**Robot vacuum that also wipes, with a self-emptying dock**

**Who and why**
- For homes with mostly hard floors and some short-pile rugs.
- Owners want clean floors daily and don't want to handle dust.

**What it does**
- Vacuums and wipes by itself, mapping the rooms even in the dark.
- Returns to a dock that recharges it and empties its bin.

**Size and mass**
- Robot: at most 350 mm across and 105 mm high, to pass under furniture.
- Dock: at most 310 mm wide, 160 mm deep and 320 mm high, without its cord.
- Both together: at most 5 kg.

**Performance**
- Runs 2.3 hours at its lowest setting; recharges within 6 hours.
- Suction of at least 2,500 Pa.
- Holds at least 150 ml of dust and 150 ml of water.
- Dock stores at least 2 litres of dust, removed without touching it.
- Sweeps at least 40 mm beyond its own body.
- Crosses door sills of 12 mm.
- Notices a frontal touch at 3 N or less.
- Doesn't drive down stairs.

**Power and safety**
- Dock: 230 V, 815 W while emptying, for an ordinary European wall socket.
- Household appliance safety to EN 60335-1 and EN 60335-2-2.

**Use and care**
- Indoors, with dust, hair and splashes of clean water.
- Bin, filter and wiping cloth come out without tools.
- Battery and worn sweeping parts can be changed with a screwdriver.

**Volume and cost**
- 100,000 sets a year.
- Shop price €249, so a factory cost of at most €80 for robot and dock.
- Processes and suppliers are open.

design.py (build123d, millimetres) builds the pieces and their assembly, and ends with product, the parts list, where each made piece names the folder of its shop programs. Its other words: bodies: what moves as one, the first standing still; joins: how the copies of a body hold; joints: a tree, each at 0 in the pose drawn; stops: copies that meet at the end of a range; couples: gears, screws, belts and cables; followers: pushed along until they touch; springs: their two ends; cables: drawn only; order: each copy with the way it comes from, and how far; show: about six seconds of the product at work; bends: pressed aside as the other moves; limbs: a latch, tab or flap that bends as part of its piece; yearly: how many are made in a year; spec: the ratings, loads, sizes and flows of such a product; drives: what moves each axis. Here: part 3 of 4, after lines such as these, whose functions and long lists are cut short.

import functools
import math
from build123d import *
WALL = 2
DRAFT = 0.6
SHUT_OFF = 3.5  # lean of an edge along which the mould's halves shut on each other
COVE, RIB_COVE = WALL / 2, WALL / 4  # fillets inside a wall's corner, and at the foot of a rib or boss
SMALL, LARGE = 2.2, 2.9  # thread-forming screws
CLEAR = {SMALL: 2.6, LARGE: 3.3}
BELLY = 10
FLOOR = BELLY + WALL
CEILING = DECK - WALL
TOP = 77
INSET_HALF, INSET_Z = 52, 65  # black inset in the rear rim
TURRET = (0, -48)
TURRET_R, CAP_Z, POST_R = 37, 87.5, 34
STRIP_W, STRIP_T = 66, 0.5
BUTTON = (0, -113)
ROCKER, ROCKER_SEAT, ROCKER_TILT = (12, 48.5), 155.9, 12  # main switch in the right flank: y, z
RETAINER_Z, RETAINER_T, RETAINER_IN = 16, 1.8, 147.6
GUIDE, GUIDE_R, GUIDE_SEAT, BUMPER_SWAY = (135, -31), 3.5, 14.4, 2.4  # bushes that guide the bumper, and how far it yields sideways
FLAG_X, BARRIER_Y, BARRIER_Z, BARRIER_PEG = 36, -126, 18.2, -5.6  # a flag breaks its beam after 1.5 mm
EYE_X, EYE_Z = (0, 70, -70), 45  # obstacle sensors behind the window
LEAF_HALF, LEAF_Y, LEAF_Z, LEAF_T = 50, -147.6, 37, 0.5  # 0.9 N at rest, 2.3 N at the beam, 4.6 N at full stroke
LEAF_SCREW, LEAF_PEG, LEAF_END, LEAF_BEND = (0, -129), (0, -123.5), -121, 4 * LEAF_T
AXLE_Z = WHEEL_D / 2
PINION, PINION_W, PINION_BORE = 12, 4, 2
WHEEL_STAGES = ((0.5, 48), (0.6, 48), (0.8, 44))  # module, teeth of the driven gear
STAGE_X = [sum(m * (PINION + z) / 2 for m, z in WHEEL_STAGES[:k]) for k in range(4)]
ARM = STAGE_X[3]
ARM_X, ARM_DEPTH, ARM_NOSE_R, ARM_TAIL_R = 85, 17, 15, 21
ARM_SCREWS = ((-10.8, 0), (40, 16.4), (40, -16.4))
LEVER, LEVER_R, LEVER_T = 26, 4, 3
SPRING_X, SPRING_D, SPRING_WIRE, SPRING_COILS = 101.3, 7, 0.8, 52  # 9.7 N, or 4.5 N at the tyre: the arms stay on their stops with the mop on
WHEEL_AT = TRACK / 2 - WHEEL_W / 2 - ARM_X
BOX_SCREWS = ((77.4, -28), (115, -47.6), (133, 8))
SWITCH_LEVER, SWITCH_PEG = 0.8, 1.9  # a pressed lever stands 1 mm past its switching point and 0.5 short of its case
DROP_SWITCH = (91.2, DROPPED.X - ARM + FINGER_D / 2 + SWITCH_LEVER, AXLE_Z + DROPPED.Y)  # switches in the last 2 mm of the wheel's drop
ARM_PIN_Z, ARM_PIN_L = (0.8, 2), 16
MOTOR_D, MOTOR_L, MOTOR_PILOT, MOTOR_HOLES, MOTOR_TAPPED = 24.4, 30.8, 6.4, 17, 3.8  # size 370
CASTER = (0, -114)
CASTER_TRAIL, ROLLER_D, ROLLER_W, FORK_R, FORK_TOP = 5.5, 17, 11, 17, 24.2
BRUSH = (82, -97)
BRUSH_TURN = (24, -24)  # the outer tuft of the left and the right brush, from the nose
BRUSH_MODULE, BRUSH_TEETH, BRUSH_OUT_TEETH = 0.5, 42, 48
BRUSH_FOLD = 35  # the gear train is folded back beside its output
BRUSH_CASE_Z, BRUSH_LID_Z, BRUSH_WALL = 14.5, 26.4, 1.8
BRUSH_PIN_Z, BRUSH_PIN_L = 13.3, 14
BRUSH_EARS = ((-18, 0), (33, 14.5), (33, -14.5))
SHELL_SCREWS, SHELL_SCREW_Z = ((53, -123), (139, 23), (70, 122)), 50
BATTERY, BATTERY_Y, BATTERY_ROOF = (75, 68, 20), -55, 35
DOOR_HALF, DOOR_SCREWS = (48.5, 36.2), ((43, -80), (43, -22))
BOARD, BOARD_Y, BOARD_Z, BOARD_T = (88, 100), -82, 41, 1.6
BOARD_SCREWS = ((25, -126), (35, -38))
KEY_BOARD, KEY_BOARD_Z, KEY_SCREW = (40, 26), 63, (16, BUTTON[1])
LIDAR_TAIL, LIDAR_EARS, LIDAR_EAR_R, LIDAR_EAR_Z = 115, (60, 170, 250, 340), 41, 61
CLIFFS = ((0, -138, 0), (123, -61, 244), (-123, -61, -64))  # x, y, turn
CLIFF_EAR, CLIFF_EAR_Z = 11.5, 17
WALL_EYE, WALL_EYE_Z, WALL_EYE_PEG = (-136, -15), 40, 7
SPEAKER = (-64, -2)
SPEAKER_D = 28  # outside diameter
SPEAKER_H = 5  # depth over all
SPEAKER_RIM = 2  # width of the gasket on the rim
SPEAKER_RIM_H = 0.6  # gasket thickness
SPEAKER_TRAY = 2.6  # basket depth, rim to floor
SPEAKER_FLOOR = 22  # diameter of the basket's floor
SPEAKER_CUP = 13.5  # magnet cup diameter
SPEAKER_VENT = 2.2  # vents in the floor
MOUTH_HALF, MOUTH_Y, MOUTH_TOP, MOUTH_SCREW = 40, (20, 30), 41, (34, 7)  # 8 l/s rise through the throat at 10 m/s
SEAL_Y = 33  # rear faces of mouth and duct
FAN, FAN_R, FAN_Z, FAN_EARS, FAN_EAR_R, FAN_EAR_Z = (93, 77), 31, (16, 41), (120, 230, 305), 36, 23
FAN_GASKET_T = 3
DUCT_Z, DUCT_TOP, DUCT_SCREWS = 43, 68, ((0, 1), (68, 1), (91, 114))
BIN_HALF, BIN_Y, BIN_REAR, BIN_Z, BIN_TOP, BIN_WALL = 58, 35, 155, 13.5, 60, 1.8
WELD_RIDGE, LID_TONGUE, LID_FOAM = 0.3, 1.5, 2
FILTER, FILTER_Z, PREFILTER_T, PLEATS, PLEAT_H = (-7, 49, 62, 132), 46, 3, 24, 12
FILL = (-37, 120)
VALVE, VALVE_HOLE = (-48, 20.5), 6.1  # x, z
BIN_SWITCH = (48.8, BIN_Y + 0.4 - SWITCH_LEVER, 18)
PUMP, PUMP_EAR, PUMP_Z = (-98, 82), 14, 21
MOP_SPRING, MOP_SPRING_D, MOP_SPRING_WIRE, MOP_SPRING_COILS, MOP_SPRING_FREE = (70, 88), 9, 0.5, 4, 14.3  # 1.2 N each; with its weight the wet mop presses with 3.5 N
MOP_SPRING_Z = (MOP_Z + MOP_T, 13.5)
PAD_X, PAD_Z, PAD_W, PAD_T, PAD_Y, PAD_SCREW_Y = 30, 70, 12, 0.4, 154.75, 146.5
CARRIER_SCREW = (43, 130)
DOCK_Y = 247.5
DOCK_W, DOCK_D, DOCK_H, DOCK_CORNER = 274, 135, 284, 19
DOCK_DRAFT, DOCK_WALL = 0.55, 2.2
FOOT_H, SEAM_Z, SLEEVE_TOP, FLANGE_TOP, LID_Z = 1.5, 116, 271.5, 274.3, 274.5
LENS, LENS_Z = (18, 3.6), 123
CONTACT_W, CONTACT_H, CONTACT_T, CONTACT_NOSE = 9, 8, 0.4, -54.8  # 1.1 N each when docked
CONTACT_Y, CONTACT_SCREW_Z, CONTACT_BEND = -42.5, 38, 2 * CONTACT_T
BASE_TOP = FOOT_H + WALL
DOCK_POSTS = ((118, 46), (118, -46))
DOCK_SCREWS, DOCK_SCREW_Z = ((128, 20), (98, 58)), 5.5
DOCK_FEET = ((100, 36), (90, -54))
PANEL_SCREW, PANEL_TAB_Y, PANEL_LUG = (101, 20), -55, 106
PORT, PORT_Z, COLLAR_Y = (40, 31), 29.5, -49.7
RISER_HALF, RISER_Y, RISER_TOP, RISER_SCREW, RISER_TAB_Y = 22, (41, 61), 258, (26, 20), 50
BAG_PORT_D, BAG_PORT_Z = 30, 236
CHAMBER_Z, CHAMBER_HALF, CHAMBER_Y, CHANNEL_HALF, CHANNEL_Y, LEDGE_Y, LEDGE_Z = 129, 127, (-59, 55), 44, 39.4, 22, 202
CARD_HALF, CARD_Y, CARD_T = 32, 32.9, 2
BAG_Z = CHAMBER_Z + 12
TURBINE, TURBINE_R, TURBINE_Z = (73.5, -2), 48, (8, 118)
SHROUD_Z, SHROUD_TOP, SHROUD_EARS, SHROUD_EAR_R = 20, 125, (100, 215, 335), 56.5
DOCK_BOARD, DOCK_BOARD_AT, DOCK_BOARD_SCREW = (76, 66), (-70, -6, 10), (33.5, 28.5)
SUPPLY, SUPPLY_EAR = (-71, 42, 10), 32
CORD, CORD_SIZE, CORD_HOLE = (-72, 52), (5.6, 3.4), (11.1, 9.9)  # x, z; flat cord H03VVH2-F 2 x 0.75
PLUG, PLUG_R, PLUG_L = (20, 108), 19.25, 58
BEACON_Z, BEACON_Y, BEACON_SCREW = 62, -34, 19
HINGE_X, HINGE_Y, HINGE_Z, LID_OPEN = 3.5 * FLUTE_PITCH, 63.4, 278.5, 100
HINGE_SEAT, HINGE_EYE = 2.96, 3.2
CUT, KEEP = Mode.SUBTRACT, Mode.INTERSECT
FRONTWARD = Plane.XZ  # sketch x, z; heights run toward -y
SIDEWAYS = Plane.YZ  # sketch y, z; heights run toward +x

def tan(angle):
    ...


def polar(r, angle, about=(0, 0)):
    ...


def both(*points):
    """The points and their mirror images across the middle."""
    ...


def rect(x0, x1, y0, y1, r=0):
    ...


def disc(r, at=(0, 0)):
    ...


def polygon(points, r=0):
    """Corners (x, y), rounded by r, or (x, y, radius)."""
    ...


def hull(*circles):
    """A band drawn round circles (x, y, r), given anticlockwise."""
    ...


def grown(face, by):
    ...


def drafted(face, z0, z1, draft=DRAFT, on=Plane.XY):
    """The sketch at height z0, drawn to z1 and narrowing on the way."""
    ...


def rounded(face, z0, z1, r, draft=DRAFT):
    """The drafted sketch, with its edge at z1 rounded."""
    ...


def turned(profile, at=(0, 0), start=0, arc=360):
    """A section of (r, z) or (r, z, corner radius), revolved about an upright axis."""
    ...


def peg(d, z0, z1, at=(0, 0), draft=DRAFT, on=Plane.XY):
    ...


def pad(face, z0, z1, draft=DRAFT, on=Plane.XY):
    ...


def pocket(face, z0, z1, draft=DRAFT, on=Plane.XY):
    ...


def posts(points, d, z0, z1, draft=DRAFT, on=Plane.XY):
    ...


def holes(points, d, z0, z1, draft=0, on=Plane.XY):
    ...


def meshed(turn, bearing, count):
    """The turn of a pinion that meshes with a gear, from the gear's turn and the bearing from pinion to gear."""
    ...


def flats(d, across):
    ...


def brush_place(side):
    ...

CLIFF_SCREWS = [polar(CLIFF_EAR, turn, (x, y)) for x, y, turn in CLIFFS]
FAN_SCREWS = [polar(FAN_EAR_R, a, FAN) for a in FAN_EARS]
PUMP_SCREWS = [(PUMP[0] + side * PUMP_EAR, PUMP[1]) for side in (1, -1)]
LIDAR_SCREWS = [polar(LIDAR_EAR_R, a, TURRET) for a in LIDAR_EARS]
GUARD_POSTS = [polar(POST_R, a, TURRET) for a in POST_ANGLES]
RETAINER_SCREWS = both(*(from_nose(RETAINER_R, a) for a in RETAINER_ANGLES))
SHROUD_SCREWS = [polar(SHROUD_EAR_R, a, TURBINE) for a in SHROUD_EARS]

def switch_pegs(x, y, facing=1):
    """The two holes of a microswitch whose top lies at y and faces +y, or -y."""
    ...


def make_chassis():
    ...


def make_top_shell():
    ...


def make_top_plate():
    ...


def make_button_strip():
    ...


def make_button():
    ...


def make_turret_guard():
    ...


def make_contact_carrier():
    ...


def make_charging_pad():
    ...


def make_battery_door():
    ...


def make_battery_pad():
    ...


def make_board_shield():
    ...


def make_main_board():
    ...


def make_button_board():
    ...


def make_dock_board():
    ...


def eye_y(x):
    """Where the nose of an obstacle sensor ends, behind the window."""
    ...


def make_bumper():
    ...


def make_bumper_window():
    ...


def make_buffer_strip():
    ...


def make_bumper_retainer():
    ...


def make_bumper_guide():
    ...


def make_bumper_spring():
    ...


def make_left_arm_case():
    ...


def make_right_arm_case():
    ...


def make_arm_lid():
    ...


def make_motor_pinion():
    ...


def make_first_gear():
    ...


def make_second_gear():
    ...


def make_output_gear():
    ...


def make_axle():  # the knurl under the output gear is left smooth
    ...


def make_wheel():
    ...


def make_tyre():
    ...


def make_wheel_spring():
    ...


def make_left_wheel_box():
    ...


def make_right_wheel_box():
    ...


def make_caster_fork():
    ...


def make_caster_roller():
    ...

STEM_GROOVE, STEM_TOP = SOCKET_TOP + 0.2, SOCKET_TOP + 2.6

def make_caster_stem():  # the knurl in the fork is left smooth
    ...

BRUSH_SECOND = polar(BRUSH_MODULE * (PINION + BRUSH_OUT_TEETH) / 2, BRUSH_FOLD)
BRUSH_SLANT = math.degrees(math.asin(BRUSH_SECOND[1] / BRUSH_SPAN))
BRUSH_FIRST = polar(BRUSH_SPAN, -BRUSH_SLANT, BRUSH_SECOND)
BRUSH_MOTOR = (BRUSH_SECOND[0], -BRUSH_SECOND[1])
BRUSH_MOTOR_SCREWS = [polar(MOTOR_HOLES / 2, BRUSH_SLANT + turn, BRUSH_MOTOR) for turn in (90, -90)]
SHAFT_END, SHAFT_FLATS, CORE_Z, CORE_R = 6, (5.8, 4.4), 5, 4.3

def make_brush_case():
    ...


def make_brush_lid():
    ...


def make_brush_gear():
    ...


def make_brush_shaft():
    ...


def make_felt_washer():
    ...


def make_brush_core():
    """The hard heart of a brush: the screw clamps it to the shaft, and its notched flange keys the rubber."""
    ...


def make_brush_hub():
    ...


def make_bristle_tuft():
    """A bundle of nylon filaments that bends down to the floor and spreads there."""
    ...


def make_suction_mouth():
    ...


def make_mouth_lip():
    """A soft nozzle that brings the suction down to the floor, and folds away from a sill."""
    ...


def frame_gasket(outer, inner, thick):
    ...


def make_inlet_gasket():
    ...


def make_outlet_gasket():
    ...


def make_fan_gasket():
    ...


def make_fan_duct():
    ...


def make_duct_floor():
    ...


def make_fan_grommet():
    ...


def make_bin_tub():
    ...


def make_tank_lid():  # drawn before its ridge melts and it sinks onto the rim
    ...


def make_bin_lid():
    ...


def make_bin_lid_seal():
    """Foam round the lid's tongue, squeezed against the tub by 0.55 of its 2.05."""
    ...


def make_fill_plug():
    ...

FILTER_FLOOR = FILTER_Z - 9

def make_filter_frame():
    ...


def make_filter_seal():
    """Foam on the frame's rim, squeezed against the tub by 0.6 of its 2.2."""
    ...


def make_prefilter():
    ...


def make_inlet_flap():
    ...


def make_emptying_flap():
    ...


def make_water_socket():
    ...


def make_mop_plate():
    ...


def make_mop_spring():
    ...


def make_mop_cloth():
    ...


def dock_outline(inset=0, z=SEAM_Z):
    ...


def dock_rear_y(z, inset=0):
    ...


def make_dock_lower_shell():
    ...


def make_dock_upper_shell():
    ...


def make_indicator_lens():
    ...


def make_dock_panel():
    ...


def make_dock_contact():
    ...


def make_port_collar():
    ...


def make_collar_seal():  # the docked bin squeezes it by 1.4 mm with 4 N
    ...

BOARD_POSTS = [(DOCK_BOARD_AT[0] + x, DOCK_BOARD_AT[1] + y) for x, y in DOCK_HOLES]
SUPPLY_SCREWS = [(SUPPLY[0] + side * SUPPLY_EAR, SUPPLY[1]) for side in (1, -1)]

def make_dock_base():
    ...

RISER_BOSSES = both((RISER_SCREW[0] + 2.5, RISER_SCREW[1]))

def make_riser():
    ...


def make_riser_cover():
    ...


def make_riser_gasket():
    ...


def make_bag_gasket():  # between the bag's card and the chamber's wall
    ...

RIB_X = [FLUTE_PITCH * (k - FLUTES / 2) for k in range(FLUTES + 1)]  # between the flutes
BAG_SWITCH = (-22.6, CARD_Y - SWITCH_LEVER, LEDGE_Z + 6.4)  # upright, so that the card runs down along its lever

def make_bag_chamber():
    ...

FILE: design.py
def seal_outline(spare=0):
    return rect(-CHAMBER_HALF - 2 - spare, CHAMBER_HALF + 2 + spare, CHAMBER_Y[0] - 1.5 - spare, CHAMBER_Y[1] + 1.5 + spare, 14 + spare)


def make_lid_seal():  # squeezed as far as the suction pulls the lid down on it
    return frame_gasket(seal_outline(2.2), seal_outline(-2.2), 3)


def lid_swing():
    """What the lid's skirt leaves open at the back."""
    return drafted(rect(-DOCK_W, DOCK_W, HINGE_Y - 3.4, DOCK_D), LID_Z, DOCK_H - WALL, SHUT_OFF)


def make_dock_lid():
    under = DOCK_H - WALL
    with BuildPart() as lid:
        pad(dock_outline(-1.7, SLEEVE_TOP), LID_Z, DOCK_H)
        fillet(lid.faces().sort_by(Axis.Z)[-1].edges(), 1.2)
        add(rounded(dock_outline(0.1, SLEEVE_TOP), LID_Z, under, COVE), mode=CUT)
        add(lid_swing(), mode=CUT)  # room to swing, sealing rib and knuckles
        pad(seal_outline(0.8), under, FLANGE_TOP + 2.1)
        pocket(seal_outline(-0.7), FLANGE_TOP + 2.1, under)
        front, rear = CHAMBER_Y
        for x in RIB_X:  # they reach into the chamber and prop its rim; two run on to the knuckles
            end = CHANNEL_Y if abs(x) < CHANNEL_HALF else rear
            pad(rect(x - 0.7, x + 0.7, front - 1.5, HINGE_Y if abs(x) == HINGE_X else rear + 1.5), under, FLANGE_TOP + 3.2)
            pad(rect(x - 0.7, x + 0.7, front + WALL + 0.4, rear - WALL - 0.4), under, FLANGE_TOP + 0.5)
            pad(rect(x - 0.7, x + 0.7, front + WALL + 0.4, end - WALL - 0.4), under, SLEEVE_TOP)
        knuckle = polygon([(HINGE_Y - 3.3, HINGE_Z), (HINGE_Y + 3.3, HINGE_Z), (HINGE_Y + 3.4, under + 0.5), (HINGE_Y - 3.4, under + 0.5)]) + disc(3.3, (HINGE_Y, HINGE_Z))
        add([drafted(knuckle.face(), x - 2, x + 2, 0, SIDEWAYS) for x in (HINGE_X, -HINGE_X)])
        holes([(HINGE_Y, HINGE_Z)], HINGE_EYE, -HINGE_X - 6, HINGE_X + 6, on=SIDEWAYS)
    return lid.part


def make_motor_shroud():
    r, lean = TURBINE_R + 1, (SHROUD_TOP - SHROUD_Z) * tan(DOCK_DRAFT)
    with BuildPart() as shroud:
        pad(disc(r + lean + WALL), SHROUD_Z, SHROUD_Z + WALL, 0)
        for a in SHROUD_EARS:
            pad(hull((*polar(SHROUD_EAR_R, a), 4), (*polar(r, a), 6)), SHROUD_Z, SHROUD_Z + WALL, 0)
        add(turned([(0, SHROUD_Z), (r + lean + WALL, SHROUD_Z), (r + WALL, SHROUD_TOP, 3), (0, SHROUD_TOP)]))
        add(turned([(0, SHROUD_Z), (r + lean, SHROUD_Z), (r, SHROUD_TOP - WALL, 1), (0, SHROUD_TOP - WALL)]), mode=CUT)
        holes([(0, 0)], 42, SHROUD_TOP - WALL, SHROUD_TOP)
        holes([polar(SHROUD_EAR_R, a) for a in SHROUD_EARS], CLEAR[LARGE], SHROUD_Z, SHROUD_Z + WALL)
    return shroud.part


def make_motor_cradle():
    with BuildPart() as cradle:
        add(turned([(7, BASE_TOP), (17.3, BASE_TOP), (18, BASE_TOP + 0.7), (18, 16), (13, 16), (13, TURBINE_Z[0]), (7, TURBINE_Z[0])]))
    return cradle.part


def make_motor_seal():
    top = TURBINE_Z[1]
    with BuildPart() as seal:
        add(turned([(TURBINE_R - 8, top), (TURBINE_R, top), (TURBINE_R, top - 6), (TURBINE_R + 1.1, top - 6), (TURBINE_R + 1, top + 1.5), (TURBINE_R - 3, top + 1.5),
                    (TURBINE_R - 4, SHROUD_TOP - WALL + 0.6), (TURBINE_R - 7, SHROUD_TOP - WALL + 0.6)]))
    return seal.part


def make_shroud_gasket():
    return frame_gasket(disc(32), disc(23), 6)


def make_motor_filter():
    with BuildPart() as foam:
        extrude(disc(28.5), 5)
    return foam.part


def make_bag_card():
    return frame_gasket(rect(-CARD_HALF, CARD_HALF, LEDGE_Z, SLEEVE_TOP - 1, 3), disc(BAG_PORT_D / 2, (0, BAG_PORT_Z)), CARD_T)


def make_bag_shutter():
    """A flap, glued to the card by its upper edge; the air pushes it into the bag."""
    with BuildPart() as shutter:
        extrude(disc(BAG_PORT_D / 2 + 3), 0.8, dir=(0, 0, 1))
    return shutter.part


def pan_screw(d, length, head, high, point):
    with BuildPart() as screw:
        add(turned([(0, -length), (point[0], -length), (d / 2, -length + point[1]), (d / 2, 0), (head / 2, 0), (head / 2, 0.57 * high), (0.32 * head, high), (0, high)]))
        add([drafted(Rot(0, 0, a) * rect(-0.26 * head, 0.26 * head, -0.06 * head, 0.06 * head), 0.4 * high, high, 0) for a in (0, 90)], mode=CUT)
    return screw.part


def make_large_screw():
    return pan_screw(LARGE, 9.5, 5.5, 2.4, (0.3, 2.3))


def make_short_screw():
    return pan_screw(SMALL, 6.5, 4.2, 1.83, (0.2, 1.76))


def make_long_screw():
    return pan_screw(SMALL, 9.5, 4.2, 1.83, (0.2, 1.76))


def make_motor_screw():
    return pan_screw(2.5, 5, 5, 2.1, (0.95, 0.3))


def dowel(d, length):
    with BuildPart() as pin:
        Cylinder(d / 2, length, align=(Align.CENTER, Align.CENTER, Align.MIN))
        chamfer(pin.edges().filter_by(GeomType.CIRCLE), d / 10)
    return pin.part


def make_arm_pin():
    return dowel(2, ARM_PIN_L)


def make_brush_pin():
    return dowel(2, BRUSH_PIN_L)


def make_caster_pin():  # its knurl is left smooth
    return dowel(3, 18)


def make_hinge_pin():  # its knurl is left smooth
    return dowel(3, 10)


def make_caster_clip():
    with BuildPart() as clip:
        extrude(disc(3.5) - disc(1.6) - polygon([(0, -1.2), (4, -1.5), (4, 1.5), (0, 1.2)]), 0.6, dir=(0, 0, 1))
    return clip.part


def make_hose_connector():
    half = [(2.5, 0.5), (1.5, 0.5), (1.5, 4), (1.8, 4), (1.35, 7), (0.8, 7)]
    with BuildPart() as connector:
        add(turned(half + [(r, -z) for r, z in half[::-1]]))
    return connector.part


def make_fan_spacer():
    return frame_gasket(disc(1.6), disc(1.15), WALL + 2.5)


def make_inner_bush():
    return frame_gasket(disc(3.5), disc(2.02), 5)


def make_outer_bush():
    with BuildPart() as bush:
        add(turned([(2.52, 0), (3.8, 0), (4, 0.2), (4, 7), (5, 7), (5, 8), (2.8, 8), (2.52, 7.7)]))
    return bush.part


def make_dock_foot():
    with BuildPart() as foot:
        add(turned([(0, 0), (6, 0), (5.05, -FOOT_H), (0, -FOOT_H)]))
    return foot.part


def motor_can(tail):
    """A size 370 motor with its face on z = 0, and the board on its tail."""
    with BuildPart() as can:
        add(turned([(1.05, 1.6), (MOTOR_PILOT / 2, 1.6), (MOTOR_PILOT / 2, 0), (MOTOR_D / 2, 0, 0.8), (MOTOR_D / 2, -MOTOR_L), (11, -MOTOR_L), (11, -MOTOR_L - 1.2), (1.05, -MOTOR_L - 1.2)]))
        add(turned([(1.05, -4), (7.2, -4), (7.2, -26), (1.05, -26)]), mode=CUT)
        holes([(0, MOTOR_HOLES / 2), (0, -MOTOR_HOLES / 2)], 2.5, 0, -MOTOR_TAPPED)
        pad(rect(6.5, 10, -4, 4), -MOTOR_L - 1.2, -MOTOR_L - tail, 0)
    return can.part


def make_wheel_motor():
    return motor_can(4.6)


def make_brush_motor():
    return motor_can(4)


def motor_rotor(magnet, shaft):
    """The pinion is pressed on until it is flush with the shaft's end."""
    with BuildPart() as rotor:
        posts([(0, 0)], 2, -MOTOR_L - (4 if magnet else 1), shaft, 0)
        posts([(0, 0)], PINION_BORE + 0.08, 1.8, shaft, 0)  # knurled seat of the pinion
        posts([(0, 0)], 13.8, -25.8, -4.2, 0)
        if magnet:
            posts([(0, 0)], 11, -MOTOR_L - 4, -MOTOR_L - 1.8, 0)
    return rotor.part


def make_wheel_rotor():
    return motor_rotor(True, 6.5)


def make_brush_rotor():
    return motor_rotor(False, 6)


def make_lidar_base():
    tail = polar(46, LIDAR_TAIL)
    with BuildPart() as base:
        pad(hull((0, 0, 35), (*tail, 15)), 57, 66.5, 0)
        posts([tail], 24, 57, 48, 0)
        for a in LIDAR_EARS:
            pad(hull((*polar(LIDAR_EAR_R, a), 3.4), (*polar(33, a), 4.5)), LIDAR_EAR_Z, LIDAR_EAR_Z + WALL, 0)
        holes([polar(LIDAR_EAR_R, a) for a in LIDAR_EARS], CLEAR[SMALL], 57, 66.5)
        add(turned([(0, 66.5), (15.1, 66.5), (15.1, 63), (18.1, 63), (18.1, 60), (0, 60)]), mode=CUT)
    return base.part


def make_lidar_head():
    with BuildPart() as head:
        add(turned([(0, 60.1), (18, 60.1), (18, 62.9), (15, 62.9), (15, 67), (30, 67), (30, CAP_Z + 1, 1), (0, CAP_Z + 1)], start=90))
        holes([(-6, 82), (9, 82)], 7, 26.5, 31, on=FRONTWARD)
    return head.part


def make_fan():
    low, high = FAN_Z
    with BuildPart() as fan:
        add(turned([(0, low), (FAN_R, low, 3), (FAN_R, high, 3), (0, high)]))
        pad(Rot(0, 0, -20) * rect(15, 36, -10, 10), low + 4, high - 2, 0)
        for a in FAN_EARS:
            pad(hull((*polar(FAN_EAR_R, a), 4.4), (*polar(28, a), 5)), FAN_EAR_Z, FAN_EAR_Z + WALL, 0)
        holes([polar(FAN_EAR_R, a) for a in FAN_EARS], 4.8, low, high)
        holes([(0, 0)], 2 * FAN_R - 3, low + 9, high - 1.5)
        holes([(0, 0)], 30, high - 2, high)
        holes([(0, 0)], 3.1, low + 4, high)
        add(turned([(0, low + 2), (4.1, low + 2), (4.1, low + 4.2), (0, low + 4.2)]), mode=CUT)
        pocket(Rot(0, 0, -20) * rect(20, 37, -8.5, 8.5), low + 9, high - 3.5, 0)
    return fan.part


def impeller(r, z0, z1, blades):
    posts([(0, 0)], 2 * r, z0, z0 + 1.2, 0)
    add([drafted(Rot(0, 0, 360 * k / blades) * polygon([(0.35 * r, 0), (0.8 * r, 0.55 * r), (0.8 * r - 1, 0.55 * r + 0.6), (0.35 * r - 1, 0.6)]), z0, z1, 0) for k in range(blades)])


def make_fan_impeller():
    low, high = FAN_Z
    with BuildPart() as wheel:
        impeller(FAN_R - 5, low + 10, high - 3, 9)
        add(turned([(0, low + 2.1), (4, low + 2.1), (4, low + 4.1), (1.5, low + 4.1), (1.5, low + 10), (0, low + 10)]))
    return wheel.part


def make_dock_motor():
    low, high = TURBINE_Z
    with BuildPart() as motor:
        add(turned([(0, low), (13, low), (13, 20), (33, 26), (33, 84), (TURBINE_R, 86), (TURBINE_R, high), (18, high), (18, high - 1.5), (TURBINE_R - 1.5, high - 1.5), (TURBINE_R - 1.5, 96),
                    (4.05, 96), (4.05, 78), (19, 78), (19, 30), (4.05, 30), (4.05, low + 4), (0, low + 4)]))
        holes([polar(40, 45 * k) for k in range(8)], 9, 83, 97)
    return motor.part


def make_dock_rotor():
    with BuildPart() as rotor:
        impeller(TURBINE_R - 5, 100, 112, 9)
        add(turned([(0, TURBINE_Z[0] + 4.1), (4, TURBINE_Z[0] + 4.1), (4, 30.2), (18.5, 30.2), (18.5, 77.8), (4, 77.8), (4, 100), (0, 100)]))
    return rotor.part


def make_battery():
    w, d, h = BATTERY
    with BuildPart() as pack:
        pad(rect(-w / 2, w / 2, 0, h, 9), -d / 2, d / 2, 0, FRONTWARD)
        pad(rect(-8, 4, d / 2, d / 2 + 8), 7, 13, 0)  # keyed socket, reached through the door
    return pack.part


def make_fine_filter():
    x0, x1, y0, y1 = FILTER
    with BuildPart() as pleats:
        pad(grown(rect(*FILTER, 1.5), -0.05), 0, PLEAT_H, 0)
        step = (y1 - y0 - 4) / PLEATS
        folds = [polygon([(y, PLEAT_H), (y + step / 2 - 0.25, 1), (y + step - 0.5, PLEAT_H)]) for y in (y0 + 2.25 + k * step for k in range(PLEATS))]
        add([drafted(fold, x0 + 2, x1 - 2, 0, SIDEWAYS) for fold in folds], mode=CUT)
    return pleats.part


def make_tank_valve():
    with BuildPart() as valve:
        add(turned([(1, 27.5), (2.5, 27.5), (2.5, BIN_Y - 1), (3, BIN_Y - 1), (3, BIN_Y + 2.3), (4, BIN_Y + 2.3), (4, BIN_Y + 9), (1, BIN_Y + 9)]))
    return valve.part


def make_pump():
    with BuildPart() as pump:
        posts([(0, 0)], 15.4, -22, 0, 0, FRONTWARD)
        pad(rect(-8.5, 8.5, -8.5, 8.5, 3), -2, 16, 0, FRONTWARD)
        posts([(4.5, 0), (-4.5, 0)], 3.4, 16, 22, 0, FRONTWARD)
        pad(hull((-PUMP_EAR, 0, 3.4), (PUMP_EAR, 0, 3.4)), 0, WALL, 0)
        holes(both((PUMP_EAR, 0)), CLEAR[SMALL], 0, WALL)
    return pump.part


def make_speaker_basket():
    a, b, g = SPEAKER_D / 2 - SPEAKER_RIM - 0.8, SPEAKER_FLOOR / 2, -SPEAKER_RIM_H
    with BuildPart() as basket:
        with BuildSketch(Plane.XZ):  # 0.5 mm sheet, pressed to a tray with a flat rim
            with BuildLine():
                Polyline((0, -SPEAKER_TRAY), (b, -SPEAKER_TRAY), (a, g), (SPEAKER_D / 2, g), (SPEAKER_D / 2, g - 0.5), (a + 0.5, g - 0.5), (b + 0.4, -SPEAKER_TRAY - 0.5), (0, -SPEAKER_TRAY - 0.5), close=True)
            make_face()
        revolve(axis=Axis.Z)
        with PolarLocations((SPEAKER_CUP + SPEAKER_FLOOR) / 4, 6):
            Cylinder(SPEAKER_VENT / 2, 100, mode=Mode.SUBTRACT)
        with Locations((0, 0, -SPEAKER_H)):
            Cylinder(SPEAKER_CUP / 2, SPEAKER_H - SPEAKER_TRAY, align=(Align.CENTER, Align.CENTER, Align.MIN))  # the magnet in its cup
        fillet(basket.edges().group_by(Axis.Z)[0], 0.5)
    return basket.part


def make_speaker_cone():
    a, g, c = SPEAKER_D / 2 - SPEAKER_RIM, -SPEAKER_RIM_H, SPEAKER_CUP * 0.36
    roll, low = 0.07 * SPEAKER_D, -SPEAKER_TRAY + 0.6
    with BuildPart() as cone:
        with BuildSketch(Plane.XZ):  # rim, roll, cone and dome: one curve drawn twice, 0.25 mm apart
            with BuildLine():
                for up in (0, 0.25):
                    Line((a - 0.02, g + up), (a - 0.8, g + up))
                    ThreePointArc((a - 0.8, g + up), (a - 0.8 - roll / 2, g + up + 0.1 * roll), (a - 0.8 - roll, g + up))
                    Line((a - 0.8 - roll, g + up), (c, low + up))
                    ThreePointArc((c, low + up), (c / 2, low + up + 0.19 * c), (0, low + up + 0.25 * c))
                Line((a - 0.02, g), (a - 0.02, g + 0.25))
                Line((0, low + 0.25 * c), (0, low + 0.25 * c + 0.25))
            make_face()
        revolve(axis=Axis.Z)
    return cone.part


def make_speaker_gasket():
    with BuildPart() as gasket:
        Cylinder(SPEAKER_D / 2, SPEAKER_RIM_H, align=(Align.CENTER, Align.CENTER, Align.MAX))
        Cylinder(SPEAKER_D / 2 - SPEAKER_RIM, SPEAKER_RIM_H, align=(Align.CENTER, Align.CENTER, Align.MAX), mode=Mode.SUBTRACT)
    return gasket.part


def make_speaker_terminals():
    wide = (SPEAKER_FLOOR - SPEAKER_CUP) / 2 - 0.6
    with BuildPart() as terminals:
        with Locations((0, -(SPEAKER_FLOOR + SPEAKER_CUP) / 4, -SPEAKER_TRAY - 0.5)):
            Box(SPEAKER_CUP * 0.38, wide, 0.6, align=(Align.CENTER, Align.CENTER, Align.MAX))
        with Locations((-SPEAKER_CUP * 0.1, -(SPEAKER_FLOOR + SPEAKER_CUP) / 4, -SPEAKER_TRAY - 1.1), (SPEAKER_CUP * 0.1, -(SPEAKER_FLOOR + SPEAKER_CUP) / 4, -SPEAKER_TRAY - 1.1)):
            Cylinder(min(wide, SPEAKER_CUP * 0.2) * 0.4, 0.2, align=(Align.CENTER, Align.CENTER, Align.MAX))  # solder
    return terminals.part


def make_microswitch():
    """Its top lies on y = 0."""
    with BuildPart() as switch:
        pad(rect(-6.4, 6.4, -6.6, 0), 0, 5.8, 0)
        pad(polygon([(-5.6, -0.1), (-5, -0.1), (5.4, SWITCH_LEVER - 0.3), (6.4, SWITCH_LEVER - 0.3), (6.4, SWITCH_LEVER), (5, SWITCH_LEVER), (-5.6, 0.3)]), 1, 4.8, 0)
        add([drafted(rect(x - 0.4, x + 0.4, -9.4, -6), 2.6, 3.2, 0) for x in (-5.08, 0, 5.08)])
        holes(switch_pegs(0, 0), 2, 0, 5.8)
    return switch.part


def make_tact_switch():
    with BuildPart() as switch:
        pad(rect(-3, 3, -3, 3), 0, 3.4, 0)
        holes([(0, 0)], 3.6, 2.5, 3.4)
    return switch.part


def make_tact_plunger():
    with BuildPart() as plunger:
        posts([(0, 0)], 3.5, 2.8, 4.3, 0)
    return plunger.part


def make_main_switch():
    """A rocker switch KCD11 for a hole of 13.4 x 8.7; its bezel stands on z = 0."""
    with BuildPart() as case:
        pad(rect(-7.5, 7.5, -5.2, 5.2, 0.8), 0, 1.2, 0)
        pad(rect(-6.6, 6.6, -4.25, 4.25), -10.5, 0, 0)
        pad(polygon([(-7.2, -1.7), (7.2, -1.7), (6.5, -6), (-6.5, -6)]), -1.5, 1.5, 0, FRONTWARD)  # wings that snap behind the wall
        add([drafted(rect(x - 0.3, x + 0.3, -1.8, 1.8), -10.5, -15, 0) for x in (0, 5)])
        pocket(rect(-5.2, 5.2, -3.2, 3.2), -1.95, 1.2, 0)
        holes([(0, 0)], 1.5, -4, 4, on=FRONTWARD)
    return case.part


def make_main_rocker():
    with BuildPart() as rocker:
        pad(polygon([(-4.6, -1), (0, -1.5), (4.6, -1), (4.6, 2.3), (0, 1.6), (-4.6, 2.3)]), -3.05, 3.05, 0, FRONTWARD)
        posts([(0, 0)], 1.4, -3.9, 3.9, 0, FRONTWARD)
    return rocker.part


def make_light_barrier():
    with BuildPart() as barrier:
        pad(rect(-6.5, 6.5, -13.5, -3.5), 0, 6, 0)
        pad(rect(-3, 3, -4, 3, 1), 0, 1.6, 0)
        pocket(rect(-2.5, 2.5, -14, -7.5), 0, 6, 0)
        pocket(rect(-3, 3, -11.8, -11.2), 2.5, 4.5, 0)  # slits of the beam
        holes([(0, BARRIER_PEG)], 2, 0, 2)
        holes([(0, 0)], CLEAR[SMALL], 0, 2)
    return barrier.part


def make_cliff_sensor():
    with BuildPart() as sensor:
        pad(rect(-7.5, 7.5, -3.3, 3.3, 1), FLOOR, FLOOR + 8, 0)
        pad(rect(-6, 6, -2.5, 2.5, 1), BELLY + 0.5, FLOOR, 0)
        pad(hull((5, 0, 2.8), (CLIFF_EAR, 0, 2.8)), CLIFF_EAR_Z, CLIFF_EAR_Z + 1.6, 0)
        holes([(CLIFF_EAR, 0)], CLEAR[SMALL], FLOOR, FLOOR + 8)
        holes([(-3, 0), (3, 0)], 3.2, BELLY, BELLY + 1.5)
    return sensor.part


def make_obstacle_sensor():
    """Its nose points along z and ends on z = 0."""
    with BuildPart() as sensor:
        pad(rect(-5.95, 5.95, -2.45, 2.45, 1), -4, 0, 0)
        pad(rect(-8, 8, -4.5, 4.5, 1), -7.5, -4, 0)
        holes([(-3, 0), (3, 0)], 3.2, -1, 0)
    return sensor.part


def make_wall_sensor():
    with BuildPart() as sensor:
        pad(rect(-9, -2, -29, -13, 1), 0, 9, 0)
        pad(hull((-5.5, -15, 3), (0, 0, 3.4), (0, WALL_EYE_PEG, 2.4)), 0, 1.6, 0)
        holes([(0, 0)], CLEAR[SMALL], 0, 2)
        holes([(0, WALL_EYE_PEG)], 2, 0, 2)
        holes([(-18, 5), (-24, 5)], 3.2, -9, -8, on=SIDEWAYS)
    return sensor.part


def make_dock_receiver():
    with BuildPart() as receiver:
        pad(rect(-14, 14, -6, 0, 1), -5, 0, 0)
        posts([(-8, -2.5), (8, -2.5)], 4, 0, -2.5, 0, FRONTWARD)
    return receiver.part


def make_beacon():
    """Three LEDs in a shade: the two fields meet on the dock's middle, and a narrow beam marks it."""
    with BuildPart() as beacon:
        pad(rect(-BEACON_SCREW - 3.5, BEACON_SCREW + 3.5, -5, 5, 1), -1.6, 0, 0)
        pad(rect(-15, 15, -3.5, 3.5), 0, 11, 0)
        fields = [[(side * x, z) for x, z in ((3, 0), (7, 0), (14, 11), (3, 11))] for side in (1, -1)]
        for room in (*fields, [(-1.8, 0), (1.8, 0), (0.6, 11), (-0.6, 11)]):
            pocket(polygon(room), -2.5, 2.5, 0, FRONTWARD)
        posts([(x, 0) for x in (-5, 0, 5)], 2.6, 0, 3.5, 0)
        holes(both((BEACON_SCREW, 0)), CLEAR[SMALL], -2, 0)
    return beacon.part


def make_dock_lamp():
    with BuildPart() as lamp:
        pad(rect(-9, 9, -2.5, 2.5, 1), -2.4, 0, 0)
    return lamp.part


def make_power_supply():
    with BuildPart() as supply:
        pad(rect(-27, 27, -10, 10, 2), 0, 28, 0)
        pad(hull((-SUPPLY_EAR, 0, 3.4), (SUPPLY_EAR, 0, 3.4)), 0, 1.6, 0)
        holes(both((SUPPLY_EAR, 0)), CLEAR[SMALL], 0, 2)
    return supply.part


def make_cord_bushing():
    r, flat = (size / 2 - 0.1 for size in CORD_HOLE)
    with BuildPart() as bushing:
        add(turned([(0, -7.2), (r - 0.8, -7.2), (r + 0.6, -1.65), (r, -1.65), (r, 0), (0, 0)]))
        add(drafted(rect(-9, 9, -flat, flat), -9, 0, 0), mode=KEEP)
        pad(flats(2 * r + 3, 2 * flat + 2.6), 0, 4.8, 0)
        pocket(rect(-CORD_SIZE[0] / 2, CORD_SIZE[0] / 2, -CORD_SIZE[1] / 2, CORD_SIZE[1] / 2, 1.4), -8, 5, 0)
    return bushing.part


def make_mains_plug():
    """Contour plug to CEE 7/17, lying on its side."""
    with BuildPart() as plug:
        add(SIDEWAYS * turned([(0, 0), (18.4, 0), (18.4, -17.5), (PLUG_R, -17.5), (PLUG_R, -21.5), (9, -38), (5.5, -38), (4.5, -PLUG_L), (0, -PLUG_L)], (0, PLUG_R)))
        posts(both((9.5, PLUG_R)), 4.8, 0, 19, 0, SIDEWAYS)
    return plug.part


def make_dust_bag():
    def bag(inset):
        half = [(116, -48, 10), (116, 50, 10), (49, 50, 8), (49, 18, 3)]
        body = drafted(grown(polygon(half + [(-x, y, r) for x, y, r in half[::-1]]), -inset), BAG_Z + 0.2 + inset, SLEEVE_TOP - 0.5 - inset, 0)
        return body + peg(BAG_PORT_D + 14 - 2 * inset, -10, -CARD_Y, (0, BAG_PORT_Z), 0, FRONTWARD)  # the shutter swings in this neck
    with BuildPart() as fleece:
        add(bag(0))
        add(bag(0.8), mode=CUT)
    return fleece.part


# ======== Places
SIDES = {"left": 1, "right": -1}
HOME, DOCK = Location(), Pos(0, DOCK_Y)
UP, TO_REAR, TO_NOSE = Rot(180, 0, 0), Rot(90, 0, 0), Rot(-90, 0, 0)  # the way that a screw's shank points
ARMS = [Location(Plane((side * ARM_X, -ARM, AXLE_Z), (0, 1, 0), (side, 0, 0))) for side in (1, -1)]
DRIVES = [brush_place(side) for side in (1, -1)]
ROCKER_PLACE = Pos(-ROCKER_SEAT, *ROCKER) * Rot(0, -90, 0)
DROP_SWITCHES = [Pos(*DROP_SWITCH) * UP * Pos(0, 0, -2.9), Pos(*both(DROP_SWITCH)[1]) * Rot(0, 0, 180) * Pos(0, 0, -2.9)]
SPEAKER_PLACE = Pos(*SPEAKER, FLOOR) * Rot(0, 180, 0)
WHEEL_PLACE = Pos(ARM, 0, WHEEL_AT) * Rot(0, 0, 90)
SECOND_TURN = meshed(0, 0, WHEEL_STAGES[2][1])
FIRST_TURN = meshed(SECOND_TURN, 0, WHEEL_STAGES[1][1])
PINION_TURN = meshed(FIRST_TURN, 0, WHEEL_STAGES[0][1])
BRUSH_MOTOR_PLACE = Pos(*BRUSH_MOTOR, BRUSH_LID_Z + BRUSH_WALL) * Rot(0, 0, BRUSH_SLANT) * UP


def brush_train(k):
    """The places of a brush's shaft, second gear, first gear and pinion."""
    out = BRUSH_TURN[k] - (270, 90)[k]
    second = meshed(out, 180 + BRUSH_FOLD, BRUSH_OUT_TEETH)
    first = meshed(second, 180 - BRUSH_SLANT, BRUSH_TEETH)
    pinion = meshed(first, BRUSH_SLANT, BRUSH_TEETH)
    gears = ((BRUSH_SECOND, 22.8, second), (BRUSH_FIRST, 26, first), (BRUSH_MOTOR, 26.2, pinion))
    return [DRIVES[k] * Rot(0, 0, out)] + [DRIVES[k] * Pos(*at, z) * Rot(0, 0, turn) * UP for at, z, turn in gears]


TRAINS = [brush_train(0), brush_train(1)]


def down(points, z, place=HOME):
    return [place * Pos(*p, z) for p in points]


def up(points, z, place=HOME):
    return [place * Pos(*p, z) * UP for p in points]


def level(points, y, way):
    return [DOCK * Pos(x, y, z) * way for x, z in points]


def mirrored(points, side):
    return [(side * x, y) for x, y in points]


def on_bin_wall(y, way):
    """Stands a flap against a wall of the bin that leans by its draft."""
    return Pos(0, y, BIN_TOP) * Rot(way * DRAFT, 0, 0) * Pos(0, 0, -BIN_TOP) * Location(FRONTWARD)

SCREWS = {
    "Large screw": {
        **{f"{name} box": down(mirrored(BOX_SCREWS, side), AXLE_Z + WALL) for name, side in SIDES.items()},
        "shell": up(both(*SHELL_SCREWS), SHELL_SCREW_Z),
        "panel": level(both(PANEL_SCREW), PANEL_TAB_Y + 1.92, TO_NOSE),
        "riser": level(RISER_BOSSES, RISER_TAB_Y - 1.92, TO_REAR),
        "shroud": down(SHROUD_SCREWS, SHROUD_Z + WALL, DOCK),
        "dock shell": up(both(*DOCK_SCREWS), DOCK_SCREW_Z, DOCK),
        "chamber": up(both(*DOCK_POSTS), SEAM_Z - WALL, DOCK)},
    "Long screw": {
        **{f"{name} brush drive": down(BRUSH_EARS, BRUSH_LID_Z + BRUSH_WALL, drive) for name, drive in zip(SIDES, DRIVES)},
        **{f"{name} arm": down(ARM_SCREWS, ARM_DEPTH + WALL, arm) for name, arm in zip(SIDES, ARMS)},
        "board": down(both(*BOARD_SCREWS), BOARD_Z + BOARD_T + 1.2),
        "fan": down(FAN_SCREWS, FAN_EAR_Z + WALL + 1),
        "guard": up(GUARD_POSTS, CEILING)},
    "Short screw": {
        "sensors": down(CLIFF_SCREWS, CLIFF_EAR_Z + 1.6) + down(both((FLAG_X, BARRIER_Y)), BARRIER_Z + 1.6) + down([WALL_EYE], WALL_EYE_Z + 1.6),
        "leaf": down([LEAF_SCREW], LEAF_Z + LEAF_T),
        "pump": down(PUMP_SCREWS, PUMP_Z + WALL),
        "mouth": up(both(MOUTH_SCREW), BELLY),
        "duct": down(DUCT_SCREWS, DUCT_Z + WALL),
        "lidar": up(LIDAR_SCREWS, LIDAR_EAR_Z),
        "key board": up(both(KEY_SCREW), KEY_BOARD_Z),
        "pads": up(both((PAD_X, PAD_SCREW_Y)), INSET_Z - PAD_T),
        "carrier": up(both(CARRIER_SCREW), CEILING - WALL),
        "retainer": up(RETAINER_SCREWS, RETAINER_Z + RETAINER_T),
        "guides": up(both(GUIDE), GUIDE_SEAT),
        "door": up(both(*DOOR_SCREWS), BELLY),
        **{f"{name} brush": up(mirrored([BRUSH], side), CORE_Z) for name, side in SIDES.items()},
        "contacts": level(both((PAD_X, CONTACT_SCREW_Z)), CONTACT_Y + CONTACT_T, TO_NOSE) + level(both((BEACON_SCREW, BEACON_Z)), BEACON_Y + 1.6, TO_NOSE),
        "dock boards": down(BOARD_POSTS + SUPPLY_SCREWS, DOCK_BOARD_AT[2] + BOARD_T, DOCK)},
    "Motor screw": {
        **{f"{name} wheel motor": down([(0, MOTOR_HOLES / 2), (0, -MOTOR_HOLES / 2)], WALL, arm) for name, arm in zip(SIDES, ARMS)},
        **{f"{name} brush motor": up(BRUSH_MOTOR_SCREWS, BRUSH_LID_Z, drive) for name, drive in zip(SIDES, DRIVES)}}}


def screws(*uses):
    """The names of the screws of these uses."""
    return [f"{kind}-{k + 1}" for kind, sets in SCREWS.items() for k, use in enumerate(u for u, places in sets.items() for _ in places) if use in uses]


def copies(piece, places):
    return [place * piece for place in places]


# Plugs on the boards: x, y on the board, and turn
MAIN_PLUGS = {"battery": (20, 40.6, 180), "dock": (5.9, 45, 0), "lidar": (-4.5, 45, 0), "pump": (-15.5, 45, 0), "speaker": (-24, 45, 0),
              "left wheel": (39, 29, 90), "fan": (39, 13.5, 90), "left brush": (39, 1, 90), "left sensors": (39.5, -26, 90), "front cliff": (39.5, -37, 90),
              "right wheel": (-39, 29, 90), "right brush": (-39, 14, 90), "switch": (-39.5, 3, 90), "right sensors": (-39.5, -22, 90), "keys": (-39.5, -36, 90), "eyes": (12, -46.4, 0)}
DOCK_PLUGS = {"supply": (20, 27, 0), "contacts": (33, -19, 90), "beacon": (33.5, -5, 90), "bag": (33.5, 9, 90), "lamp": (33.5, 18, 90), "mains": (-19, 26, 0), "motor": (-31, -2, 90), "primary": (-4, 26, 0)}


if __name__ == "__main__":
    assembly = Compound(children=[
        HOME * make_chassis(),  # Chassis-1
        HOME * make_top_shell(),  # Top shell-1
        HOME * make_top_plate(),  # Top plate-1
        Pos(0, 0, TOP - STRIP_T) * make_button_strip(),  # Button strip-1
        Pos(*BUTTON) * make_button(),  # Button-1
        Pos(*BUTTON, KEY_BOARD_Z) * make_button_board(),  # Button board-1
        Pos(*BUTTON, KEY_BOARD_Z + BOARD_T) * make_tact_switch(),  # Tact switch-1
        Pos(*BUTTON, KEY_BOARD_Z + BOARD_T) * make_tact_plunger(),  # Tact plunger-1
        Pos(*TURRET) * make_turret_guard(),  # Turret guard-1
        Pos(*TURRET) * make_lidar_base(),  # Lidar base-1
        Pos(*TURRET) * make_lidar_head(),  # Lidar head-1
        ROCKER_PLACE * make_main_switch(),  # Main switch-1
        ROCKER_PLACE * Rot(0, ROCKER_TILT, 0) * make_main_rocker(),  # Main rocker-1
        HOME * make_contact_carrier(),  # Contact carrier-1
        *copies(make_charging_pad(), down(both((PAD_X, 0)), 0)),  # Charging pad
        Pos(0, 141, CEILING) * make_dock_receiver(),  # Dock receiver-1
        HOME * make_bumper(),  # Bumper-1
        HOME * make_bumper_window(),  # Bumper window-1
        HOME * make_buffer_strip(),  # Buffer strip-1
        HOME * make_bumper_retainer(),  # Bumper retainer-1
        *copies(make_bumper_guide(), down(both(GUIDE), 0)),  # Bumper guide
        HOME * make_bumper_spring(),  # Bumper spring-1
        *copies(make_obstacle_sensor(), [Pos(x, eye_y(x), EYE_Z) * TO_REAR for x in EYE_X]),  # Obstacle sensor
        *copies(make_light_barrier(), down(both((FLAG_X, BARRIER_Y)), BARRIER_Z)),  # Light barrier
        *copies(make_cliff_sensor(), [Pos(x, y) * Rot(0, 0, turn) for x, y, turn in CLIFFS]),  # Cliff sensor
        Pos(*WALL_EYE, WALL_EYE_Z) * make_wall_sensor(),  # Wall sensor-1
        ARMS[0] * make_left_arm_case(),  # Left arm case-1
        ARMS[1] * make_right_arm_case(),  # Right arm case-1
        *copies(make_arm_lid(), ARMS),  # Arm lid
        *copies(make_wheel_motor(), ARMS),  # Wheel motor
        *copies(make_wheel_rotor(), ARMS),  # Wheel motor rotor
        *copies(make_motor_pinion(), [arm * Pos(0, 0, 2.5) * Rot(0, 0, PINION_TURN) for arm in ARMS] + [train[3] for train in TRAINS]),  # Motor pinion
        *copies(make_first_gear(), [arm * Pos(STAGE_X[1], 0, 3) * Rot(0, 0, FIRST_TURN) for arm in ARMS]),  # First gear
        *copies(make_second_gear(), [arm * Pos(STAGE_X[2], 0, 6.8) * Rot(0, 0, SECOND_TURN) for arm in ARMS]),  # Second gear
        *copies(make_output_gear(), [arm * Pos(ARM, 0) for arm in ARMS]),  # Output gear
        *copies(make_arm_pin(), [arm * Pos(x, 0, z) for arm in ARMS for x, z in zip(STAGE_X[1:3], ARM_PIN_Z)]),  # Arm pin
        *copies(make_inner_bush(), [arm * Pos(ARM, 0, 1.5) for arm in ARMS]),  # Inner bush
        *copies(make_outer_bush(), [arm * Pos(ARM, 0, ARM_DEPTH) for arm in ARMS]),  # Outer bush
        *copies(make_axle(), [arm * Pos(ARM, 0) * Rot(0, 0, 90) for arm in ARMS]),  # Axle
        *copies(make_wheel(), [arm * WHEEL_PLACE for arm in ARMS]),  # Wheel
        *copies(make_tyre(), [arm * WHEEL_PLACE for arm in ARMS]),  # Tyre
        *copies(make_wheel_spring(), [Pos(x, LEVER_R - ARM, AXLE_Z + LEVER) * TO_NOSE for x in (SPRING_X, -SPRING_X)]),  # Wheel spring
        HOME * make_left_wheel_box(),  # Left wheel box-1
        HOME * make_right_wheel_box(),  # Right wheel box-1
        *copies(make_microswitch(), [*DROP_SWITCHES, Pos(*BIN_SWITCH), DOCK * Pos(*BAG_SWITCH) * Rot(0, 90, 0)]),  # Microswitch
        Pos(*CASTER) * make_caster_fork(),  # Caster fork-1
        Pos(*CASTER) * make_caster_stem(),  # Caster stem-1
        Pos(*CASTER, STEM_GROOVE) * make_caster_clip(),  # Caster clip-1
        Pos(0, CASTER[1] + CASTER_TRAIL, ROLLER_D / 2) * Rot(0, 90, 0) * make_caster_roller(),  # Caster roller-1
        Pos(-9, CASTER[1] + CASTER_TRAIL, ROLLER_D / 2) * Rot(0, 90, 0) * make_caster_pin(),  # Caster pin-1
        *copies(make_brush_case(), DRIVES),  # Brush case
        *copies(make_brush_lid(), DRIVES),  # Brush lid
        *copies(make_brush_motor(), [drive * BRUSH_MOTOR_PLACE for drive in DRIVES]),  # Brush motor
        *copies(make_brush_rotor(), [drive * BRUSH_MOTOR_PLACE for drive in DRIVES]),  # Brush motor rotor
        *copies(make_brush_gear(), [place for train in TRAINS for place in train[1:3]]),  # Brush gear
        *copies(make_brush_pin(), [drive * Pos(*p, BRUSH_PIN_Z) for drive in DRIVES for p in (BRUSH_SECOND, BRUSH_FIRST)]),  # Brush pin
        *copies(make_brush_shaft(), [train[0] for train in TRAINS]),  # Brush shaft
        *copies(make_felt_washer(), down(both(BRUSH), BELLY - 0.5)),  # Felt washer
        *copies(make_brush_hub(), [train[0] for train in TRAINS]),  # Brush hub
        *copies(make_brush_core(), [train[0] for train in TRAINS]),  # Brush core
        *copies(make_bristle_tuft(), [train[0] * Rot(0, 0, 120 * k) for train in TRAINS for k in range(3)]),  # Bristle tuft
        Pos(0, BATTERY_Y, FLOOR) * make_battery(),  # Battery-1
        Pos(0, BATTERY_Y, BATTERY_ROOF - WALL - 1.5) * make_battery_pad(),  # Battery pad-1
        HOME * make_battery_door(),  # Battery door-1
        Pos(0, BOARD_Y, BOARD_Z) * make_main_board(),  # Main board-1
        HOME * make_board_shield(),  # Board shield-1
        SPEAKER_PLACE * make_speaker_basket(),  # Speaker basket-1
        SPEAKER_PLACE * make_speaker_cone(),  # Speaker cone-1
        SPEAKER_PLACE * make_speaker_gasket(),  # Speaker gasket-1
        SPEAKER_PLACE * make_speaker_terminals(),  # Speaker terminals-1
        HOME * make_suction_mouth(),  # Suction mouth-1
        HOME * make_mouth_lip(),  # Mouth lip-1
        Pos(0, SEAL_Y + 3.3) * Location(FRONTWARD) * make_inlet_gasket(),  # Inlet gasket-1
        Pos(0, SEAL_Y + 2.9) * Location(FRONTWARD) * make_outlet_gasket(),  # Outlet gasket-1
        HOME * make_fan_duct(),  # Fan duct-1
        HOME * make_duct_floor(),  # Duct floor-1
        Pos(*FAN, DUCT_Z - FAN_GASKET_T) * make_fan_gasket(),  # Fan gasket-1
        Pos(*FAN) * make_fan(),  # Fan-1
        Pos(*FAN) * make_fan_impeller(),  # Fan impeller-1
        *copies(make_fan_grommet(), down(FAN_SCREWS, FAN_EAR_Z)),  # Fan grommet
        *copies(make_fan_spacer(), down(FAN_SCREWS, FAN_EAR_Z - 1.5)),  # Fan spacer
        HOME * make_bin_tub(),  # Bin tub-1
        HOME * make_tank_lid(),  # Tank lid-1
        HOME * make_bin_lid(),  # Bin lid-1
        Pos(0, 0, BIN_TOP - LID_FOAM) * make_bin_lid_seal(),  # Bin lid seal-1
        Pos(*FILL) * make_fill_plug(),  # Fill plug-1
        HOME * make_filter_frame(),  # Filter frame-1
        Pos(0, 0, FILTER_FLOOR) * make_prefilter(),  # Prefilter-1
        Pos(0, 0, FILTER_Z + 1.5) * make_filter_seal(),  # Filter seal-1
        Pos(0, 0, FILTER_FLOOR + PREFILTER_T) * make_fine_filter(),  # Fine filter-1
        on_bin_wall(BIN_Y + BIN_WALL, 1) * make_inlet_flap(),  # Inlet flap-1
        on_bin_wall(BIN_REAR, -1) * make_emptying_flap(),  # Emptying flap-1
        Pos(VALVE[0], 0, VALVE[1]) * TO_NOSE * make_tank_valve(),  # Tank valve-1
        Pos(VALVE[0], 0, VALVE[1]) * TO_NOSE * make_water_socket(),  # Water socket-1
        Pos(VALVE[0], 18.5, VALVE[1]) * TO_NOSE * make_hose_connector(),  # Hose connector-1
        Pos(*PUMP, PUMP_Z) * make_pump(),  # Pump-1
        HOME * make_mop_plate(),  # Mop plate-1
        HOME * make_mop_cloth(),  # Mop cloth-1
        *copies(make_mop_spring(), down(both(MOP_SPRING), MOP_SPRING_Z[0])),  # Mop spring
        DOCK * make_dock_base(),  # Dock base-1
        *copies(make_dock_foot(), down(both(*DOCK_FEET), FOOT_H, DOCK)),  # Dock foot
        DOCK * make_dock_lower_shell(),  # Dock lower shell-1
        DOCK * make_dock_upper_shell(),  # Dock upper shell-1
        DOCK * make_dock_panel(),  # Dock panel-1
        *copies(make_dock_contact(), down(both((PAD_X, 0)), 0, DOCK)),  # Dock contact
        DOCK * Pos(0, BEACON_Y, BEACON_Z) * TO_REAR * make_beacon(),  # Beacon-1
        DOCK * Pos(0, -dock_rear_y(LENS_Z, DOCK_WALL), LENS_Z) * Rot(90 - DOCK_DRAFT, 0, 0) * make_indicator_lens(),  # Indicator lens-1
        DOCK * Pos(0, -dock_rear_y(LENS_Z, DOCK_WALL), LENS_Z) * Rot(90 - DOCK_DRAFT, 0, 0) * Pos(0, 0, -1.2) * make_dock_lamp(),  # Dock lamp-1
        DOCK * make_port_collar(),  # Port collar-1
        DOCK * make_riser(),  # Riser-1
        DOCK * make_riser_cover(),  # Riser cover-1
        DOCK * Pos(0, RISER_Y[0] + 0.1, BAG_PORT_Z) * TO_REAR * make_riser_gasket(),  # Riser gasket-1
        DOCK * Pos(0, CARD_Y + CARD_T, BAG_PORT_Z) * TO_NOSE * make_bag_gasket(),  # Bag gasket-1
        DOCK * Pos(0, COLLAR_Y) * Location(FRONTWARD) * make_collar_seal(),  # Collar seal-1
        DOCK * Pos(*TURBINE) * make_dock_motor(),  # Dock motor-1
        DOCK * Pos(*TURBINE) * make_dock_rotor(),  # Dock motor rotor-1
        DOCK * Pos(*TURBINE) * make_motor_cradle(),  # Motor cradle-1
        DOCK * Pos(*TURBINE) * make_motor_seal(),  # Motor seal-1
        DOCK * Pos(*TURBINE) * make_motor_shroud(),  # Motor shroud-1
        DOCK * Pos(*TURBINE, SHROUD_TOP) * make_shroud_gasket(),  # Shroud gasket-1
        DOCK * Pos(*TURBINE, CHAMBER_Z + WALL) * make_motor_filter(),  # Motor filter-1
        DOCK * Pos(*DOCK_BOARD_AT) * make_dock_board(),  # Dock board-1
        DOCK * Pos(*SUPPLY) * make_power_supply(),  # Power supply-1
        DOCK * Pos(CORD[0], dock_rear_y(CORD[1], 0.7), CORD[1]) * TO_NOSE * make_cord_bushing(),  # Cord bushing-1
        DOCK * Pos(*PLUG) * make_mains_plug(),  # Mains plug-1
        DOCK * make_bag_chamber(),  # Bag chamber-1
        DOCK * make_dust_bag(),  # Dust bag-1
        DOCK * Pos(0, CARD_Y + CARD_T) * Location(FRONTWARD) * make_bag_card(),  # Bag card-1
        DOCK * Pos(0, CARD_Y, BAG_PORT_Z) * Location(FRONTWARD) * make_bag_shutter(),  # Bag shutter-1
        DOCK * Pos(0, 0, FLANGE_TOP) * make_lid_seal(),  # Lid seal-1
        DOCK * make_dock_lid(),  # Dock lid-1
        *copies(make_hinge_pin(), [DOCK * Pos(x - 5, HINGE_Y, HINGE_Z) * Rot(0, 90, 0) for x in (HINGE_X, -HINGE_X)]),  # Hinge pin
        *copies(make_large_screw(), sum(SCREWS["Large screw"].values(), [])),  # Large screw
        *copies(make_long_screw(), sum(SCREWS["Long screw"].values(), [])),  # Long screw
        *copies(make_short_screw(), sum(SCREWS["Short screw"].values(), [])),  # Short screw
        *copies(make_motor_screw(), sum(SCREWS["Motor screw"].values(), [])),  # Motor screw
    ])


# ======== Product
X, Y, Z, NX, NY, NZ = [1, 0, 0], [0, 1, 0], [0, 0, 1], [-1, 0, 0], [0, -1, 0], [0, 0, -1]
WHITE, BLACK = "white plastic", "black plastic"
POWER, SIGNAL, MAINS = ("red rubber", "black rubber"), ("white rubber", "grey rubber"), ("white rubber", "white rubber")
SENSOR = ("black rubber", "red rubber", "yellow rubber")
PICO, ZH, PH, XH, NV, VH = 1.25, 1.5, 2, 2.5, 5, 7.92  # pitches of the plugs


def named(*pieces):
    """Copies by name: a bare name is the first copy, (name, numbers...) gives others."""
    return [name for p in pieces for name in ([f"{p}-1"] if isinstance(p, str) else [f"{p[0]}-{k}" for k in p[1:]])]


def made(material, finish, *names, **more):
    return {name: {"folder": name.lower().replace(" ", "_"), "material": material, "finish": finish, **more} for name in names}


def bought(what, grams, finish=BLACK, material="ABS", **more):
    return {"bought": what, "grams": grams, "finish": finish, "material": material, **more}


def put(names, way=None, travel=40):
    return {"put": names, **({"from": way, "travel": travel} if way else {})}


def group(name, *steps):
    return {"group": name, "steps": list(steps)}


def hinge(name, on, at, axis, **more):
    return {"name": name, "type": "hinge", "on": on, "moves": name, "at": list(at), "axis": axis, **more}


def wire(d, colour, *points):
    """A lead through points; a point that lies on another body begins with that body's name."""
    spots = [(p[0], p[1:]) if isinstance(p[0], str) else ("robot", p) for p in points]
    ways = [(Vector(spots[min(k + 1, len(spots) - 1)][1]) - Vector(spots[max(k - 1, 0)][1])).normalized() for k in range(len(spots))]
    return {"d": d, "finish": colour, "through": [[on, list(at), [round(v, 3) for v in way]] for (on, at), way in zip(spots, ways)]}


def cores(d, colours, *points, pitch=PICO, row=Y, ends=()):
    """Cores side by side along one way. They leave the pins of their plug in a row; ends: a terminal for each."""
    spots, across, ways = [Vector(p[-3:]) for p in points], Vector(row), [[] for _ in colours]
    for k, point in enumerate(points):
        way = (spots[min(k + 1, len(spots) - 1)] - spots[max(k - 1, 0)]).normalized()
        square = Vector(-way.Y, way.X)
        if k > 2 and square.length > 0.8:
            across = square * math.copysign(1, square.dot(across))
        if k > 1:
            across = (across - way * across.dot(way)).normalized()
        apart = pitch if k < 2 or (k == len(spots) - 1 and not ends) else d
        for n, core in enumerate(ways):
            core.append((*point[:-3], *(round(v, 2) for v in spots[k] + across * apart * (n - (len(ways) - 1) / 2))))
    return [wire(d, colour, *core, *ends[n:n + 1]) for n, (colour, core) in enumerate(zip(colours, ways))]


def in_dock(*points):
    return [("dock", x, y + DOCK_Y, z) for x, y, z in points]


def dock_wire(d, colour, *points):
    return wire(d, colour, *in_dock(*points))


def main_plug(name, along=0):
    """A lead's start in an upright plug, and the point above it where it may begin to bend."""
    x, y, turn = MAIN_PLUGS[name]
    return [(*polar(along, turn, (x, BOARD_Y + y)), BOARD_Z + BOARD_T + z) for z in (4, 8)]


def side_plug(name, along, way):
    """The same for a plug that lies flat and opens toward the rear (1) or the nose (-1)."""
    x, y, _ = MAIN_PLUGS[name]
    return [(x + along, BOARD_Y + v, BOARD_Z + BOARD_T + 2.3) for v in (y + way, way * (BOARD[1] / 2 + 3))]


def dock_plug(name, along=0):
    x, y, turn = DOCK_PLUGS[name]
    return [(*polar(along, turn, (DOCK_BOARD_AT[0] + x, DOCK_BOARD_AT[1] + y)), DOCK_BOARD_AT[2] + BOARD_T + z) for z in (5, 14)]


MOTOR_THREADS = [{"male": False, "d": 2.5, "pitch": 0.45, "from": [0, y, 0], "to": [0, y, -MOTOR_TAPPED]} for y in (MOTOR_HOLES / 2, -MOTOR_HOLES / 2)]
WHEEL_MOTOR = "brushed DC motor 370, 12 V 3 W, 5300 rpm, with 8-pole magnetic Hall encoder and suppression capacitors"
BRUSH_MOTOR_NAME = "brushed DC motor 370, 12 V 1.5 W, 7800 rpm, with suppression capacitors"
LIDAR = "360 degree triangulation lidar scanner with belt-driven motor and optical encoder, 5 V 1.2 W, 0.15 to 8 m, 6 Hz"
FAN_NAME = "brushless DC motor 14.4 V 22 W with centrifugal blower, 3000 Pa, driver and Hall speed encoder"
SPEAKER_NAME, SPEAKER_PARTS = "small loudspeaker 28 x 5, 8 ohm, 0.5 W", ("Speaker basket", "Speaker cone", "Speaker gasket", "Speaker terminals")
KEY_NAME, ROCKER_NAME = "tact switch 6 x 6 x 4.3, 3.5 N", "snap-in rocker switch KCD11, 15 x 10.4, on-off, 3 A"
DOCK_MOTOR = "vacuum motor 230 V 800 W, 13 kPa, class II, with thermal cut-out and suppression capacitor"
